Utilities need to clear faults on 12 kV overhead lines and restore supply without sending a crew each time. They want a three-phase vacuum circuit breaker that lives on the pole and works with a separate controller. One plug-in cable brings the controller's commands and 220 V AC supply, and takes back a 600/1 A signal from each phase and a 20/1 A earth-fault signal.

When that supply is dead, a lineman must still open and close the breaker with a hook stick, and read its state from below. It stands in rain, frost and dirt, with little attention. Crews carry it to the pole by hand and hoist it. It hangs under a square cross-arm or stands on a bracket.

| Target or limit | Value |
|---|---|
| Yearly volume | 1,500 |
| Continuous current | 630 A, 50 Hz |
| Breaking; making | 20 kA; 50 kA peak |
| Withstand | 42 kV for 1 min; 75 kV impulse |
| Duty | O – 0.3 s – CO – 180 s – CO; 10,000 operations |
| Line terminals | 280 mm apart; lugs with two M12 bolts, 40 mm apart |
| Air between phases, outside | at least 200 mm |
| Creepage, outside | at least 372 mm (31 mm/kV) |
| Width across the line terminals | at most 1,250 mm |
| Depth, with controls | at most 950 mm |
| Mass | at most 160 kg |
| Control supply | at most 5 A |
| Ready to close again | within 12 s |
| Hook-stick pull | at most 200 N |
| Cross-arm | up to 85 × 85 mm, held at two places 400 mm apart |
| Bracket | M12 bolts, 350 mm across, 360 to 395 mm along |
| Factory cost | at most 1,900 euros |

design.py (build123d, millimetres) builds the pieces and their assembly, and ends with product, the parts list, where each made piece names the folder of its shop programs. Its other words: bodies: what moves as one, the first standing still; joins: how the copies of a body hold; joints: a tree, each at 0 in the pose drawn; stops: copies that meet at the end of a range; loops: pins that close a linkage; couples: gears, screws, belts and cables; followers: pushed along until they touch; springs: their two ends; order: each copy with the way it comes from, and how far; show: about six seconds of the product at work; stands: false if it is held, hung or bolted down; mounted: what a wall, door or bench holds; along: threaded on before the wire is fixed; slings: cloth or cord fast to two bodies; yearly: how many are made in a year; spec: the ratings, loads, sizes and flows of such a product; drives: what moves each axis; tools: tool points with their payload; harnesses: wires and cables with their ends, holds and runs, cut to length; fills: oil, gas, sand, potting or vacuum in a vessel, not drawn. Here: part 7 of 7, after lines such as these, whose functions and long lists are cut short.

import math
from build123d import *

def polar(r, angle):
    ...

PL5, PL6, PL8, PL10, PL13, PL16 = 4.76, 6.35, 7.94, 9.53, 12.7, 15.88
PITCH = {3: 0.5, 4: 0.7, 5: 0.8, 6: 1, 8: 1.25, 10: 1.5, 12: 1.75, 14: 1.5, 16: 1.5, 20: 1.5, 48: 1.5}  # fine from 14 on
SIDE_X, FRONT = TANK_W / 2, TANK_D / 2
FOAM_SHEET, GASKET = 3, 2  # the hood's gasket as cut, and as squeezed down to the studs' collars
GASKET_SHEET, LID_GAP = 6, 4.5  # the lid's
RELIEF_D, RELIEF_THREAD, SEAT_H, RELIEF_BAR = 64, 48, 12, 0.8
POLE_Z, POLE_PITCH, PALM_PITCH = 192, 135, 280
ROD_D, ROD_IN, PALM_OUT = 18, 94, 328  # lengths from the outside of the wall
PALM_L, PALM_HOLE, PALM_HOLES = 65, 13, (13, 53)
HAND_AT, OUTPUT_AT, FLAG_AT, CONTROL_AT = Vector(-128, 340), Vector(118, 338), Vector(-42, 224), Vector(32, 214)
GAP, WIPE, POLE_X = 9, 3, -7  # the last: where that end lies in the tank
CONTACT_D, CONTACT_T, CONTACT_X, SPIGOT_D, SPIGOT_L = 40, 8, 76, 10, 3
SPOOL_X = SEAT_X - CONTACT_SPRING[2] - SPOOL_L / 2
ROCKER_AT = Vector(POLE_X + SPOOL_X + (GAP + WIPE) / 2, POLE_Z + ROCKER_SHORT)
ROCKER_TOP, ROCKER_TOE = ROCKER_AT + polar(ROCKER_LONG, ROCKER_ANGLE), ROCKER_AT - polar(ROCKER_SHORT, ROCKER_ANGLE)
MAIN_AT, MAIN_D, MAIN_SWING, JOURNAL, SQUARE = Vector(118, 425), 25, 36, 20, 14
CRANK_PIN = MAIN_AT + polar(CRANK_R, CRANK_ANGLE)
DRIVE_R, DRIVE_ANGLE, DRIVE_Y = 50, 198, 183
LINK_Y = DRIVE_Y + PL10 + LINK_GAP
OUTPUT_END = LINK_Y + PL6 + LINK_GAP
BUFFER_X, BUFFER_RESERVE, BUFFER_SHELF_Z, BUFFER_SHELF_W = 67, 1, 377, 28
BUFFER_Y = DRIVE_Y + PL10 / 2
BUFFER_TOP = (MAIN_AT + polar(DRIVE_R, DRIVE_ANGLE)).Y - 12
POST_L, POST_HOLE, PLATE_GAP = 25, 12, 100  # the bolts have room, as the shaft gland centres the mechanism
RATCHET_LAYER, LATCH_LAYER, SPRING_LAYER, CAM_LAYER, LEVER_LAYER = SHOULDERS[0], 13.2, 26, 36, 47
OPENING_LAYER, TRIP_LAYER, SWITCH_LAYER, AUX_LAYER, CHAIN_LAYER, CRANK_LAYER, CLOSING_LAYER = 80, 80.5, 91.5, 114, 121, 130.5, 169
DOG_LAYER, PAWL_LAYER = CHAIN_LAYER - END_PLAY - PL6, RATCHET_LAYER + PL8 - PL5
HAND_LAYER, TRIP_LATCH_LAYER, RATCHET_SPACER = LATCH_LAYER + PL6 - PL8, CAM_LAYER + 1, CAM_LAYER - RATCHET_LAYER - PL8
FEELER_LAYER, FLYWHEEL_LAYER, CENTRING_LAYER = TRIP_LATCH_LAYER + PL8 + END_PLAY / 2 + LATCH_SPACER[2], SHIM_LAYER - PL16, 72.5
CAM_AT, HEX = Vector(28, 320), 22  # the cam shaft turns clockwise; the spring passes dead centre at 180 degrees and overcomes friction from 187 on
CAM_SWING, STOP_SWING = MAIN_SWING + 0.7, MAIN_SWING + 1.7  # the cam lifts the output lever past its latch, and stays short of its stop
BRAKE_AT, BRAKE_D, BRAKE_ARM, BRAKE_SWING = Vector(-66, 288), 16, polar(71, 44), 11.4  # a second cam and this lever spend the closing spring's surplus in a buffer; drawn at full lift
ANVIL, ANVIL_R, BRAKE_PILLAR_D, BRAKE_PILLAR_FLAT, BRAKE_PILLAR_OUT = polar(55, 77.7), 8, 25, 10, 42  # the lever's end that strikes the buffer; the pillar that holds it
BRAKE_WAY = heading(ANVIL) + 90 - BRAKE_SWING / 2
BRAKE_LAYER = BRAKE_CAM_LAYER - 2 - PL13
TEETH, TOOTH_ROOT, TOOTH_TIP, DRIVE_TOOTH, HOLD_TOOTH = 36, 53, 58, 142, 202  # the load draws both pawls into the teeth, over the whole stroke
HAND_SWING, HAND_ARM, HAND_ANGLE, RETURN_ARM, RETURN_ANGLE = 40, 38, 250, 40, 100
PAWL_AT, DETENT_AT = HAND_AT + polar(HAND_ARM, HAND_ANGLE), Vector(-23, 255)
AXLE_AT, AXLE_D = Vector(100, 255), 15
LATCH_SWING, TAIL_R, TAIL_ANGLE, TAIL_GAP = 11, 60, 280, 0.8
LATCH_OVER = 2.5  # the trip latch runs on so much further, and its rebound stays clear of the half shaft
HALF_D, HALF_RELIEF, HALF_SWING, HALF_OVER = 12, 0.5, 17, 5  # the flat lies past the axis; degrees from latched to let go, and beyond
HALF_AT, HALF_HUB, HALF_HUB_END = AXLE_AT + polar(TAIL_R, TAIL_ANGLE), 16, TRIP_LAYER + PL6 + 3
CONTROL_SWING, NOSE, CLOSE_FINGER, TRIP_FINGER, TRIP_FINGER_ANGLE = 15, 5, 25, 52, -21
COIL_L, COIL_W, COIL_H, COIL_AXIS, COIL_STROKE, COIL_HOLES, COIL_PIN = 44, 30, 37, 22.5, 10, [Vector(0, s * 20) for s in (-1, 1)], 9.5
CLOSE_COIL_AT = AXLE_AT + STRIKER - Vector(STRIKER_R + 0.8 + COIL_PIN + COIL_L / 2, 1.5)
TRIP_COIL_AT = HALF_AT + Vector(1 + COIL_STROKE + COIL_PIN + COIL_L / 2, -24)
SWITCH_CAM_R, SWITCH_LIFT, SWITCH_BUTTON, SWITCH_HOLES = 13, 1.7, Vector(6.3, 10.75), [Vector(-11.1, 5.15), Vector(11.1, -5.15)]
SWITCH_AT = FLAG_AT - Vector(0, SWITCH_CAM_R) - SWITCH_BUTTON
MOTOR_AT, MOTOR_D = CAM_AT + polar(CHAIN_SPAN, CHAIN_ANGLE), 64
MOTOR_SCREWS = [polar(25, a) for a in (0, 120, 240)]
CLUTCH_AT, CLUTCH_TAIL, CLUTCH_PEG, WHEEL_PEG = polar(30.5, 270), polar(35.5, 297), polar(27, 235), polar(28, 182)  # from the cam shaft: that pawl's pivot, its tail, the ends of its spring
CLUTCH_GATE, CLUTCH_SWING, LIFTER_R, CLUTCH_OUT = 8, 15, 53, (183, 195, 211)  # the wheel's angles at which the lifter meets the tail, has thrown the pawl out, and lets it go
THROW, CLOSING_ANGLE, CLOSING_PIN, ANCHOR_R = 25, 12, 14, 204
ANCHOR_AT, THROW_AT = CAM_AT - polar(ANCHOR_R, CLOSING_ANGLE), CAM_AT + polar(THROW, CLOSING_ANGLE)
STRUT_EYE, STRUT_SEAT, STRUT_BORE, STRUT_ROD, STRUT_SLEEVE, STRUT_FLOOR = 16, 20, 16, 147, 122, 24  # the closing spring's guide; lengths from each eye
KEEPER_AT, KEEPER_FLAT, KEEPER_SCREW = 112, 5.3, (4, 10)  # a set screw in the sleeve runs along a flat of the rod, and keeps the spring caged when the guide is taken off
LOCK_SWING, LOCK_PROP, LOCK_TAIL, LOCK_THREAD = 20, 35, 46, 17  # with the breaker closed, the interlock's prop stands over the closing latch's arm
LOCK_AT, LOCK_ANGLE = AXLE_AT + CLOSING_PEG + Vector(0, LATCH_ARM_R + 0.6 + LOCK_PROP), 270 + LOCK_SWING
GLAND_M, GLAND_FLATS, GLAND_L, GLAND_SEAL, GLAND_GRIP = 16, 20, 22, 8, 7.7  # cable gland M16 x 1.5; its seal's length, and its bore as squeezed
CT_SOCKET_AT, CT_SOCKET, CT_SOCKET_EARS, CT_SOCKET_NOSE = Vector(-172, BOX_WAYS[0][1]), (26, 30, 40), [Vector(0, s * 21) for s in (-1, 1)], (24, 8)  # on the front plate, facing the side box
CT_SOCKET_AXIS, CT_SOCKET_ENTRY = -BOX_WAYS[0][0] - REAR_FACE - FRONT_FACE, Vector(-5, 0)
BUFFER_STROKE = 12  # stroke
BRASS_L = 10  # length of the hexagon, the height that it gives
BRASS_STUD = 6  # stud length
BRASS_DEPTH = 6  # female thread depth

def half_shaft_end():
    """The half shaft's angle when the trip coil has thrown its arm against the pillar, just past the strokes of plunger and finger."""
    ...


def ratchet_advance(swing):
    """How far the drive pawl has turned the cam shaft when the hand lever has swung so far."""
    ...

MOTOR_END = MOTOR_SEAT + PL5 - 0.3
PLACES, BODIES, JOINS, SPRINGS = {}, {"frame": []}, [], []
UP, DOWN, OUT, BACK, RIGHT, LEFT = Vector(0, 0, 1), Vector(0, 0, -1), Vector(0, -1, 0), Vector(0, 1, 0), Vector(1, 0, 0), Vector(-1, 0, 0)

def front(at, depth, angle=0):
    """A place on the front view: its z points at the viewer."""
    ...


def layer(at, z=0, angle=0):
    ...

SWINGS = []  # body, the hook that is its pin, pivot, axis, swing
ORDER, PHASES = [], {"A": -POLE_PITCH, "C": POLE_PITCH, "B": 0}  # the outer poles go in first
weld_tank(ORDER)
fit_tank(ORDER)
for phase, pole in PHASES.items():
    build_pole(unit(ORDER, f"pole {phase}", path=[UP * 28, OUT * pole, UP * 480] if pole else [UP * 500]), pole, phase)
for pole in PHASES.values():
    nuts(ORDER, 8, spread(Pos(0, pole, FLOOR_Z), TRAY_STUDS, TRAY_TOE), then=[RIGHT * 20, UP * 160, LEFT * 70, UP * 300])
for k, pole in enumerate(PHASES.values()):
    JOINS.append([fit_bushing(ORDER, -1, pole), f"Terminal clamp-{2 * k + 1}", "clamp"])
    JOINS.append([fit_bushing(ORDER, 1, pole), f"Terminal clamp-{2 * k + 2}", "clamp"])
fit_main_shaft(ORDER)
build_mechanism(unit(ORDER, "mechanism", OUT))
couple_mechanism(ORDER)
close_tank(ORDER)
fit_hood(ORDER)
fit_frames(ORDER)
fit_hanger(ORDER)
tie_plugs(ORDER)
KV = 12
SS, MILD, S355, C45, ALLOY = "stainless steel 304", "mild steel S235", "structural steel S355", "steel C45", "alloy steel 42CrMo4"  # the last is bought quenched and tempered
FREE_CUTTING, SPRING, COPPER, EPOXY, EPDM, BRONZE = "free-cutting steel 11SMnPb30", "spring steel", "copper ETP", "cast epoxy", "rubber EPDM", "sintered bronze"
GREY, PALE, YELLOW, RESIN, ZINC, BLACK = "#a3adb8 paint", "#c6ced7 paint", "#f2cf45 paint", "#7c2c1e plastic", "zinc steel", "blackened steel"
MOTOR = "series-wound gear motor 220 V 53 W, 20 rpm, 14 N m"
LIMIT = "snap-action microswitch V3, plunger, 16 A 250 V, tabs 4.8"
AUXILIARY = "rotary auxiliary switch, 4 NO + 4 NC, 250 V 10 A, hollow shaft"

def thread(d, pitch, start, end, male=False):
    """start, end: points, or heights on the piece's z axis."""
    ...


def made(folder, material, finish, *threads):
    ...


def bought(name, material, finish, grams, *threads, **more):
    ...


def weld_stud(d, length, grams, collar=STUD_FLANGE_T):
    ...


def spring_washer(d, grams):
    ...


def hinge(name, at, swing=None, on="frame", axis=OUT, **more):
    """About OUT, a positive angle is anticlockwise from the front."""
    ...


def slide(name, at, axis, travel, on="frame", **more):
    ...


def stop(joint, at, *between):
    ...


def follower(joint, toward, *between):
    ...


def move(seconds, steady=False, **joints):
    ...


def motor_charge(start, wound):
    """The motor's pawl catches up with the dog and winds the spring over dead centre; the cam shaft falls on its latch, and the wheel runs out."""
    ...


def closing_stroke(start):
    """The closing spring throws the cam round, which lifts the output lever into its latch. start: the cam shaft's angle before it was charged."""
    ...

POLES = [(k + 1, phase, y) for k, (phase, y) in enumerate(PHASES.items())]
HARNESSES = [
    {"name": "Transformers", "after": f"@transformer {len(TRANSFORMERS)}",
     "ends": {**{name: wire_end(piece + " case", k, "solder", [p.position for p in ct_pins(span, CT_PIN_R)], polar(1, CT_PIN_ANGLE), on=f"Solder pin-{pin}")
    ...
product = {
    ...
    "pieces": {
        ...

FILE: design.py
        "Flag crank": made("flag_crank", MILD, ZINC),
        "Switch cam": made("switch_cam", MILD, ZINC),
        "Control board": made("control_board", "FR4", "green plastic"),
        "Motor case": bought(MOTOR, "steel", "black paint", 1500, *[thread(5, 0.8, p, p + DOWN * 12) for p in MOTOR_SCREWS]),
        "Motor shaft": bought(MOTOR, "steel", "steel", 35, thread(5, 0.8, MOTOR_END, MOTOR_END - 14)),
        "Rectifier": bought("bridge rectifier KBPC610, 6 A 1000 V, for an M3 screw", "epoxy", "black plastic", 3.5),
        "Coil frame": made("coil_frame", "steel DC01", ZINC),
        "Coil bobbin": made("coil_bobbin", "PBT-GF30 V0", "black plastic"),
        "Coil winding": made("coil_winding", "copper winding", "copper"),
        "Trip coil winding": made("trip_coil_winding", "copper winding", "copper"),
        "Coil wrap": made("coil_wrap", "insulation winding", "white plastic"),
        "Coil core": made("coil_core", FREE_CUTTING, ZINC),
        "Coil plunger": made("coil_plunger", FREE_CUTTING, "nickel"),
        "Push pin": made("push_pin", "stainless steel 303", "stainless steel"),
        "Plunger spring": made("plunger_spring", SS, "stainless steel"),
        "Limit switch body": bought(LIMIT, "pbt", "black plastic", 6.1),
        "Limit switch plunger": bought(LIMIT, "pbt", "red plastic", 0.1),
        "Auxiliary switch case": bought(AUXILIARY, "pbt", "black plastic", 170),
        "Auxiliary switch rotor": bought(AUXILIARY, "pbt", "white plastic", 15),
        "Terminal strip": bought("barrier terminal strip, 12 poles, 300 V, 15 A", "pbt", "black plastic", 60),
        "Bush 10": bought("flanged sintered bush 10 x 16 x 8, flange 22 x 3", BRONZE, "bronze", 10),
        "Bush 14": bought("flanged sintered bush 14 x 20 x 14, flange 26 x 3", BRONZE, "bronze", 19),
        "Bush 20": bought("flanged sintered bush 20 x 26 x 15, flange 32 x 3", BRONZE, "bronze", 27),
        "Stop pin": bought("full-length grooved pin 6 x 24, ISO 8740", "steel", ZINC, 5.3),
        "Feeler pin": bought("full-length grooved pin 8 x 28, ISO 8740", "steel", ZINC, 11),
        "Spring peg 5x14": bought("grooved pin with neck DIN 1469 5 x 14", "steel", ZINC, 2),
        "Spring peg 5x16": bought("grooved pin with neck DIN 1469 5 x 16", "steel", ZINC, 2.3),
        "Spring peg 5x18": bought("grooved pin with neck DIN 1469 5 x 18", "steel", ZINC, 2.6),
        "Spring peg 5x25": bought("grooved pin with neck DIN 1469 5 x 25", "steel", ZINC, 3.7),
        "Spring peg 5x35": bought("grooved pin with neck DIN 1469 5 x 35", "steel", ZINC, 5.2),
        "Spring peg 5x40": bought("grooved pin with neck DIN 1469 5 x 40", "steel", ZINC, 6),
        "Standoff": bought("male-female hexagon standoff M3 x 10 + 6, 5.5 across flats, brass", "brass", "brass", 2.23, thread(3, 0.5, -0.75, -BRASS_STUD, True), thread(3, 0.5, BRASS_L, BRASS_L - BRASS_DEPTH)),
        # Hood and controls
        "Hood": made("hood", "steel DC01", GREY),
        "Hood gasket": made("hood_gasket", "foam", "black rubber"),  # closed-cell EPDM
        "Shaft flange 10": made("shaft_flange_10", MILD, GREY),
        "Shaft flange 14": made("shaft_flange_14", MILD, GREY),
        "Shaft wiper 10": made("shaft_wiper_10", EPDM, "black rubber"),
        "Shaft wiper 14": made("shaft_wiper_14", EPDM, "black rubber"),
        "Charging lever": made("charging_lever", S355, GREY),
        "Control handle": made("control_handle", S355, GREY),
        "Lever hub": made("lever_hub", S355, GREY),
        "Handle hub": made("handle_hub", S355, GREY),
        "Pull ring": made("pull_ring", S355, GREY),
        "Pointer collar": made("pointer_collar", "stainless steel 303", "stainless steel"),
        "Position pointer": made("position_pointer", "steel DC01", YELLOW),
        "Charge pointer": made("charge_pointer", "steel DC01", YELLOW),
        "Side box": made("side_box", "steel DC01", GREY),
        "Box cap": made("box_cap", "steel DC01", GREY),
        "Box bracket": made("box_bracket", MILD, GREY),
        "Padlock eye": made("padlock_eye", MILD, GREY),
        "Nut plate": made("nut_plate", MILD, GREY),
        "Tie bridge": made("tie_bridge", SS, "stainless steel"),
        "Tie mount": bought("screw-on cable tie mount 16 x 10 x 8, for M4", "PA6", "white plastic", 1),
        "Cable gland": bought("cable gland M16 x 1.5, IP68", "brass", "nickel", 30, thread(GLAND_M, PITCH[GLAND_M], 0, -8, True)),
        "Gland nut": bought("lock nut M16 x 1.5 for a cable gland", "brass", "nickel", 5, thread(GLAND_M, PITCH[GLAND_M], 0, 4)),
        "Snap bushing 19": bought("nylon snap bushing for a 19 mm hole, bore 14, panel to 4.8", "PA6", "black plastic", 1.4),
        "Socket": bought("circular flange socket, 26 pins, 250 V, 10 A, IP67, with seal and self-shorting CT contacts", "aluminium", "nickel", 95, thread(45, 1.5, 7, 19, True)),
        "CT socket": bought("angled circular socket, 8 pins, 250 V, 10 A, with self-shorting CT contacts", "aluminium", "nickel", 65,
                            thread(24, 1.5, *[(-CT_SOCKET[0] / 2 - x, 0, CT_SOCKET_AXIS) for x in (0, CT_SOCKET_NOSE[1])], True)),
        "CT plug": bought("circular cable plug, 8 pins, 250 V, 10 A, coupling sleeve M24 x 1.5", "aluminium", "nickel", 50, thread(24, 1.5, 0, CT_SOCKET_NOSE[1] + 1)),
        "Grommet": bought("open rubber grommet for a 37 mm hole, bore 30, panel 2", EPDM, "black rubber", 4),
        "Cable plug": bought("circular cable plug, 26 pins, 250 V, 10 A, IP67, coupling ring M45 x 1.5", "aluminium", "black paint", 140),
        "Cable tie": bought("UV-stabilised nylon tie, 250 long, 4.8 wide", "pa66", "black plastic", 1.8),
        "Socket cap": bought("screw cap M45 x 1.5 for a circular socket", "PA6", "black plastic", 25, thread(45, 1.5, 9, 19)),
        # Fasteners
        "Weld stud M4x12": weld_stud(4, 12, 1.8),
        "Weld stud M5x12": weld_stud(5, 12, 2.3),
        "Weld stud M6x16": weld_stud(6, 16, 4.6, GASKET),
        "Weld stud M6x20": weld_stud(6, 20, 4.3),
        "Weld stud M8x25": weld_stud(8, 25, 8.7),
        "Weld stud M8x35": weld_stud(8, 35, 14.6, LID_GAP),
        "Bolt M5x12": {"bought": "ISO4017 M5x12"},
        "Bolt M6x12": {"bought": "ISO4017 M6x12"},
        "Bolt M6x16": {"bought": "ISO4017 M6x16"},
        "Bolt M8x20": {"bought": "ISO4017 M8x20"},
        "Bolt M10x20": {"bought": "ISO4017 M10x20"},
        "Bolt M10x30": {"bought": "ISO4017 M10x30"},
        "Bolt M12x20": {"bought": "ISO4017 M12x20"},
        "Screw M3x6": {"bought": "ISO4762 M3x6"},
        "Screw M3x12": {"bought": "ISO4762 M3x12"},
        "Screw M3x20": {"bought": "ISO4762 M3x20"},
        "Screw M4x8": {"bought": "ISO4762 M4x8"},
        "Screw M4x12": {"bought": "ISO4762 M4x12"},
        "Screw M6x20": {"bought": "ISO4762 M6x20"},
        "Screw M6x30": {"bought": "ISO4762 M6x30"},
        "Screw M6x35": {"bought": "ISO4762 M6x35"},
        "Screw M6x65": {"bought": "ISO4762 M6x65"},
        "Screw M8x20": {"bought": "ISO4762 M8x20"},
        "Set screw M4x10": bought("hexagon socket set screw M4 x 10, flat point, 45H", "steel", BLACK, 0.7, thread(4, PITCH[4], 0, KEEPER_SCREW[1], True)),
        "Nut M3": {"bought": "ISO4032 M3"},
        "Nut M4": {"bought": "ISO4032 M4"},
        "Nut M5": {"bought": "ISO4032 M5"},
        "Nut M6": {"bought": "ISO4032 M6"},
        "Nut M8": {"bought": "ISO4032 M8"},
        "Nut M10": {"bought": "ISO4032 M10", "finish": PALE},
        "Nut M12": {"bought": "ISO4032 M12", "finish": PALE},
        "Thin nut M8": {"bought": "ISO4035 M8"},
        "Thin nut M10": {"bought": "ISO4035 M10"},
        "Thin nut M20": {"bought": "ISO4035 M20x1.5"},
        "Lock nut M10": {"bought": "ISO7040 M10"},
        "Spring washer M3": spring_washer(3, 0.1),
        "Spring washer M4": spring_washer(4, 0.2),
        "Spring washer M5": spring_washer(5, 0.4),
        "Spring washer M6": spring_washer(6, 0.8),
        "Spring washer M8": spring_washer(8, 1.6),
        "Spring washer M10": spring_washer(10, 2.5),
        "Spring washer M12": spring_washer(12, 3.8),
        "Washer M3": {"bought": "ISO7089 M3"},
        "Washer M4": {"bought": "ISO7089 M4"},
        "Washer M5": {"bought": "ISO7089 M5"},
        "Washer M6": {"bought": "ISO7089 M6"},
        "Washer M8": {"bought": "ISO7089 M8"},
        "Washer M10": {"bought": "ISO7089 M10"},
        "Washer M12": {"bought": "ISO7089 M12"},
        "Wide washer M6": bought("large washer ISO 7093 M6", "stainless steel", "stainless steel", 2.8),
        "Conical washer M6": bought("conical spring washer M6, DIN 6796", "steel", ZINC, 1.4),
        "Conical washer M8": bought("conical spring washer M8, DIN 6796", "steel", ZINC, 3.1),
        "Conical washer M10": bought("conical spring washer M10, DIN 6796", "steel", ZINC, 6.4),
        "Shim": bought("shim ring DIN 988, 20 x 28 x 1", "steel", "steel", 2.4),
        "Shim 10": bought("shim ring DIN 988, 10 x 16 x 1", "steel", "steel", 1),
        "Shim 15": bought("shim ring DIN 988, 15 x 21 x 1", "steel", "steel", 1.3),
        "E-clip 2.3": {"bought": "DIN6799 2.3"},
        "E-clip 6": {"bought": "DIN6799 6"},
        "E-clip 8": {"bought": "DIN6799 8"},
        "E-clip 9": {"bought": "DIN6799 9"},
        "Rivet": {"bought": "RIVET 3x4"},
    },
    "bodies": BODIES,
    "joins": JOINS,
    "joints": [
        hinge("cam shaft", layer(CAM_AT, PLATE_GAP / 2), axis=BACK, after={"control handle": -CONTROL_SWING, "output shaft": CAM_SWING}),  # it turns one way only, and its cam lifts the output lever by cam_lift
        hinge("chain wheel", layer(CAM_AT, CHAIN_LAYER + PL5 / 2), axis=BACK),  # its pawl takes the cam shaft along until the lifter throws it out
        hinge("motor pawl", layer(CAM_AT + CLUTCH_AT, DOG_LAYER + PL6 / 2), [0, CLUTCH_SWING + 2], "chain wheel"),
        hinge("motor shaft", layer(MOTOR_AT, PLATE_GAP), axis=BACK),
        hinge("spring sleeve", layer(ANCHOR_AT, CLOSING_LAYER)),
        slide("spring rod", layer(ANCHOR_AT + polar(STRUT_SLEEVE, CLOSING_ANGLE), CLOSING_LAYER), Plane(layer(CAM_AT, 0, CLOSING_ANGLE)).x_dir, [-2 * THROW - 0.2, 0.2], "spring sleeve"),
        hinge("hand lever", layer(HAND_AT, PLATE_GAP / 2), [0, HAND_SWING]),  # its pawl turns the cam shaft by ratchet_advance
        hinge("drive pawl", layer(PAWL_AT, PAWL_LAYER + PL5 / 2), [-HAND_SWING - 6, 6], "hand lever"),
        hinge("holding pawl", layer(DETENT_AT, RATCHET_LAYER + PL8 / 2), [0, 10]),

        hinge("control handle", layer(CONTROL_AT, PLATE_GAP / 2), [-CONTROL_SWING, CONTROL_SWING]),
        hinge("closing latch", layer(AXLE_AT, LATCH_LAYER + PL6 / 2), [0, 10]),
        hinge("interlock", layer(LOCK_AT, LATCH_LAYER + PL6 / 2), [-LOCK_SWING - 1, 0]),
        hinge("trip latch", layer(AXLE_AT, TRIP_LATCH_LAYER + PL8 / 2), [0, LATCH_SWING + LATCH_OVER]),
        hinge("half shaft", layer(HALF_AT, PLATE_GAP / 2), [half_shaft_end(), HALF_SWING]),
        hinge("feeler", layer(AXLE_AT, FEELER_LAYER + PL5 / 2), [-10, 0]),
        hinge("charge flag", layer(FLAG_AT, PLATE_GAP / 2), [0, 55]),
        hinge("output shaft", layer(OUTPUT_AT, PLATE_GAP / 2), [0, STOP_SWING], axis=BACK, after={"trip plunger": COIL_STROKE}),  # once closed, it stays latched until it is tripped
        hinge("drive link", front(OUTPUT_AT + polar(DRIVE_R, DRIVE_ANGLE), OUTPUT_END), on="output shaft"),
        hinge("main shaft", front(MAIN_AT, 0), axis=BACK),
        slide("closing plunger", layer(CLOSE_COIL_AT, COIL_AXIS), RIGHT, [0, COIL_STROKE]),
        slide("trip plunger", layer(TRIP_COIL_AT, PLATE_GAP - COIL_AXIS), LEFT, [0, COIL_STROKE]),
        slide("limit plunger", layer(SWITCH_AT + SWITCH_BUTTON, PLATE_GAP - 5.15), DOWN, [0, 2.2]),
        slide("buffer rod", Pos(BUFFER_X, BUFFER_Y, BUFFER_TOP), UP, [-BUFFER_RESERVE, BUFFER_STROKE - BUFFER_RESERVE]),
        hinge("buffer lever", layer(BRAKE_AT, PLATE_GAP / 2), [-BRAKE_SWING - 0.1, 0.1]),
        slide("closing buffer rod", layer(BRAKE_AT + ANVIL, BRAKE_LAYER + PL13 / 2), -Plane(layer(BRAKE_AT, 0, BRAKE_WAY)).x_dir, [-BUFFER_RESERVE, BUFFER_STROKE - BUFFER_RESERVE]),
        *[hinge(f"rod {phase}", front(CRANK_PIN, -y), on="main shaft") for _, phase, y in POLES],
        *[hinge(f"rocker {phase}", front(ROCKER_AT, -y)) for _, phase, y in POLES],
        *[slide(f"spool {phase}", Pos(POLE_X + SPOOL_X, y, POLE_Z), RIGHT, [0, GAP + WIPE + 0.4]) for _, phase, y in POLES],
        *[slide(f"stem {phase}", Pos(POLE_X + SPOOL_X, y, POLE_Z), RIGHT, [-WIPE - 0.4, 0], f"spool {phase}") for _, phase, y in POLES],
        *[hinge(swivel, Pos(pivot), axis=axis, slack=True) for _, swivel, pivot, axis, _ in SWINGS],
        *[hinge(body, Pos(pivot), [0, swing], axis=axis, holds_by="hand") for body, _, pivot, axis, swing in SWINGS],
    ],
    "stops": [
        stop("hand lever", 0, "Hand crank-1", "Lever stop-3"),
        stop("hand lever", HAND_SWING, "Hand crank-1", "Lever stop-4"),
        stop("control handle", -CONTROL_SWING, "Trip finger-1", "Lever stop-5"),
        stop("control handle", CONTROL_SWING, "Trip finger-1", "Lever stop-5"),
        stop("half shaft", half_shaft_end(), "Half shaft-1", "Pillar-2"),
        stop("output shaft", 0, "Output lever-1", "Lever stop-1"),
        stop("output shaft", STOP_SWING, "Output lever-1", "Lever stop-2"),
    ],
    "loops": [
        {"between": ["spring rod", "cam shaft"], "at": layer(THROW_AT, CLOSING_LAYER).position, "axis": OUT},
        {"between": ["drive link", "main shaft"], "at": front(MAIN_AT + polar(DRIVE_R, DRIVE_ANGLE), LINK_Y).position, "axis": OUT},
        *[{"between": [f"rod {phase}", f"rocker {phase}"], "at": front(ROCKER_TOP, -y).position, "axis": OUT} for _, phase, y in POLES],
        *[{"between": [f"spool {phase}", f"rocker {phase}"], "type": "slot", "along": UP, "at": front(ROCKER_TOE, -y).position, "axis": OUT} for _, phase, y in POLES],
    ],
    "couples": [{"follows": "motor shaft", "drive": "chain wheel", "between": ["Chain pinion-1", "Chain wheel-1"], "belt": "Chain-1"}],
    "followers": [
        follower("trip latch", 1, "Trip latch-1", "Roller-1"),
        follower("half shaft", 1, "Half shaft-1", "Trip latch-1", "Trip finger-1", "Push pin-2"),
        follower("closing latch", -1, "Closing latch-1", "Closing finger-1", "Push pin-1", "Catch roller-1"),
        follower("interlock", -1, "Interlock lever-1", "Interlock cam-1", "Closing latch-1"),
        follower("drive pawl", -1, "Drive pawl-1", "Ratchet wheel-1"),
        follower("holding pawl", -1, "Holding pawl-1", "Ratchet wheel-1"),
        follower("motor pawl", -1, "Motor pawl-1", "Drive dog-1", "Pawl lifter-1"),
        follower("feeler", -1, "Feeler pin-1", "Flywheel-1"),  # pressed on by the charge flag's spring
        follower("charge flag", 1, "Flag crank-1", "Feeler arm-1"),
        follower("limit plunger", -1, "Limit switch plunger-1", "Switch cam-1"),
        follower("buffer rod", 1, "Buffer rod-1", "Drive crank-2"),
        follower("buffer lever", -1, "Cam roller-2", "Buffer cam-1"),  # pressed on by the buffer's own spring
        follower("closing buffer rod", 1, "Buffer rod-2", "Buffer lever-1"),
        *[follower(f"stem {phase}", 1, f"Contact-{k}", f"Mirrored contact-{k}") for k, phase, _ in POLES],
    ],
    "springs": SPRINGS,
    # Main circuit: 12 kV, 630 A a phase; palm, conductor, clamp, flexible link, stem clamp, moving stem, contacts, fixed stem, flexible loop, clamp, conductor, palm.
    # Control supply: 220 V AC from the feeder terminal on the pole, whose cable ends at the socket under the hood; terminal strip, board, control fuse; 0.75 mm2.
    # Motor, 0.4 A: its own fuse, limit switch, motor. The limit switch's other contact works the spring-charged relay and reports the charged spring.
    # Closing coil, 1.7 A for 50 ms: the feeder terminal's contact, its own fuse, the anti-pump relay, the spring-charged relay, a break contact of the auxiliary switch, a rectifier.
    # The anti-pump relay is fed by the command alone, ahead of the spring-charged relay, and so holds while the spring is recharged.
    # Trip coil, 3.2 A for 50 ms: the feeder terminal's contact, its own fuse, a make contact of the auxiliary switch, a rectifier. Another contact reports the position.
    # It trips down to 65 % of the voltage in a hot hood; below that, the feeder terminal's battery and inverter keep the supply up.
    # Phase CTs 600/1 A and earth fault CT 20/1 A: feedthrough, the self-shorting socket on the mechanism, its plug and the test strip in the side box, socket; 1.5 mm2; earthed once, in the feeder terminal.
    # Earth: the boss M12 on the tank; a strap to the main shaft and one to the output shaft; wires from the socket's earth pin to the mechanism and the hood.
    "harnesses": HARNESSES,
    "slings": [[f"Flexible link-{k}", "frame", f"stem {phase}"] for k, phase, _ in POLES],  # copper foil packs, which fold but never come taut
    "drives": [
        {"joint": "chain wheel", "by": ["Motor case-1", "Motor shaft-1"], "rated": 31, "peak": 60, "speed": 52, "brake": False},  # 14 N m and 20 rpm through 13 : 30
        *[{"joint": f"{duty} plunger", "by": [f"Coil core-{k}", f"Coil plunger-{k}"], "rated": rated, "peak": peak, "speed": 500, "brake": False}
          for k, duty, rated, peak in ((1, "closing", 42, 115), (2, "trip", 65, 145))],  # 4700 and 6550 ampere-turns: at the start of the stroke, and at its end
    ],
    "tools": [{"on": f"Contact-{k}", "at": [POLE_X + CONTACT_X - GAP, y, POLE_Z], "payload_kg": 0} for k, _, y in POLES],
    "fills": [{"in": "Tank floor-1", "of": "SF6 gas", "litres": 80}, *[{"in": f"Envelope-{k + 1}", "of": "vacuum", "litres": 0.1} for k in range(2 * len(POLES))]],  # the gas fills the whole welded tank
    "stands": False,
    "mounted": ["Foot-1", "Foot-2"],  # bolted to the pole's bracket; it may hang by its cross-arm clamps instead
    "order": ORDER,
    "show": [
        move(0.6, hand_lever=HAND_SWING, cam_shaft=math.ceil(ratchet_advance(HAND_SWING))),  # one stroke by hand
        move(0.4, hand_lever=0, cam_shaft=2 * 360 / TEETH),  # the holding pawl keeps two teeth of it
        *motor_charge(0, 2 * 360 / TEETH),
        move(0.3, control_handle=-CONTROL_SWING),  # closed by hand
        *closing_stroke(0),  # the contacts touch after 30 ms, and the cam runs on about 25 degrees into the next charge
        move(0.2, control_handle=0),
        *motor_charge(360, 0),
        move(0.1, trip_plunger=COIL_STROKE),  # a fault: the trip coil opens the breaker
        move(0.3, output_shaft=0),
        move(0.2, trip_plunger=0, closing_plunger=COIL_STROKE),  # the closing coil recloses it
        *closing_stroke(360),
        move(0.4, closing_plunger=0, control_handle=CONTROL_SWING),  # opened by hand
        move(0.3, output_shaft=0),
        move(0.3, control_handle=0),
    ],
    "spec": {
        "grams": 140000,
        "volts": KV * 1000, "amps": 630, "hz": 50, "ka": 20, "bil_kv": 75, "watts_lost": 150, "cooling": "natural, gas to tank wall", "ip": "IP54",
        "loads": [{"in": "Tank shell-1", "bar": RELIEF_BAR},  # as the relief opens; it is filled to 0.1 bar over the air's pressure, and has 0.25 when warm
                  {"on": "Splayed conductor-2", "newtons": 300, "way": DOWN, "at": [SIDE_X + PALM_OUT - sum(PALM_HOLES) / 2, -PALM_PITCH, POLE_Z]}],  # the line's jumper
        "work": [{"drive": "output shaft", "by": "spring", "out": "spool B", "travel": GAP + WIPE}],  # the closing spring, through the cam
        "mates": [["Straight conductor-1", "lug M12"], ["Splayed conductor-1", "lug M12"]],
    },
}
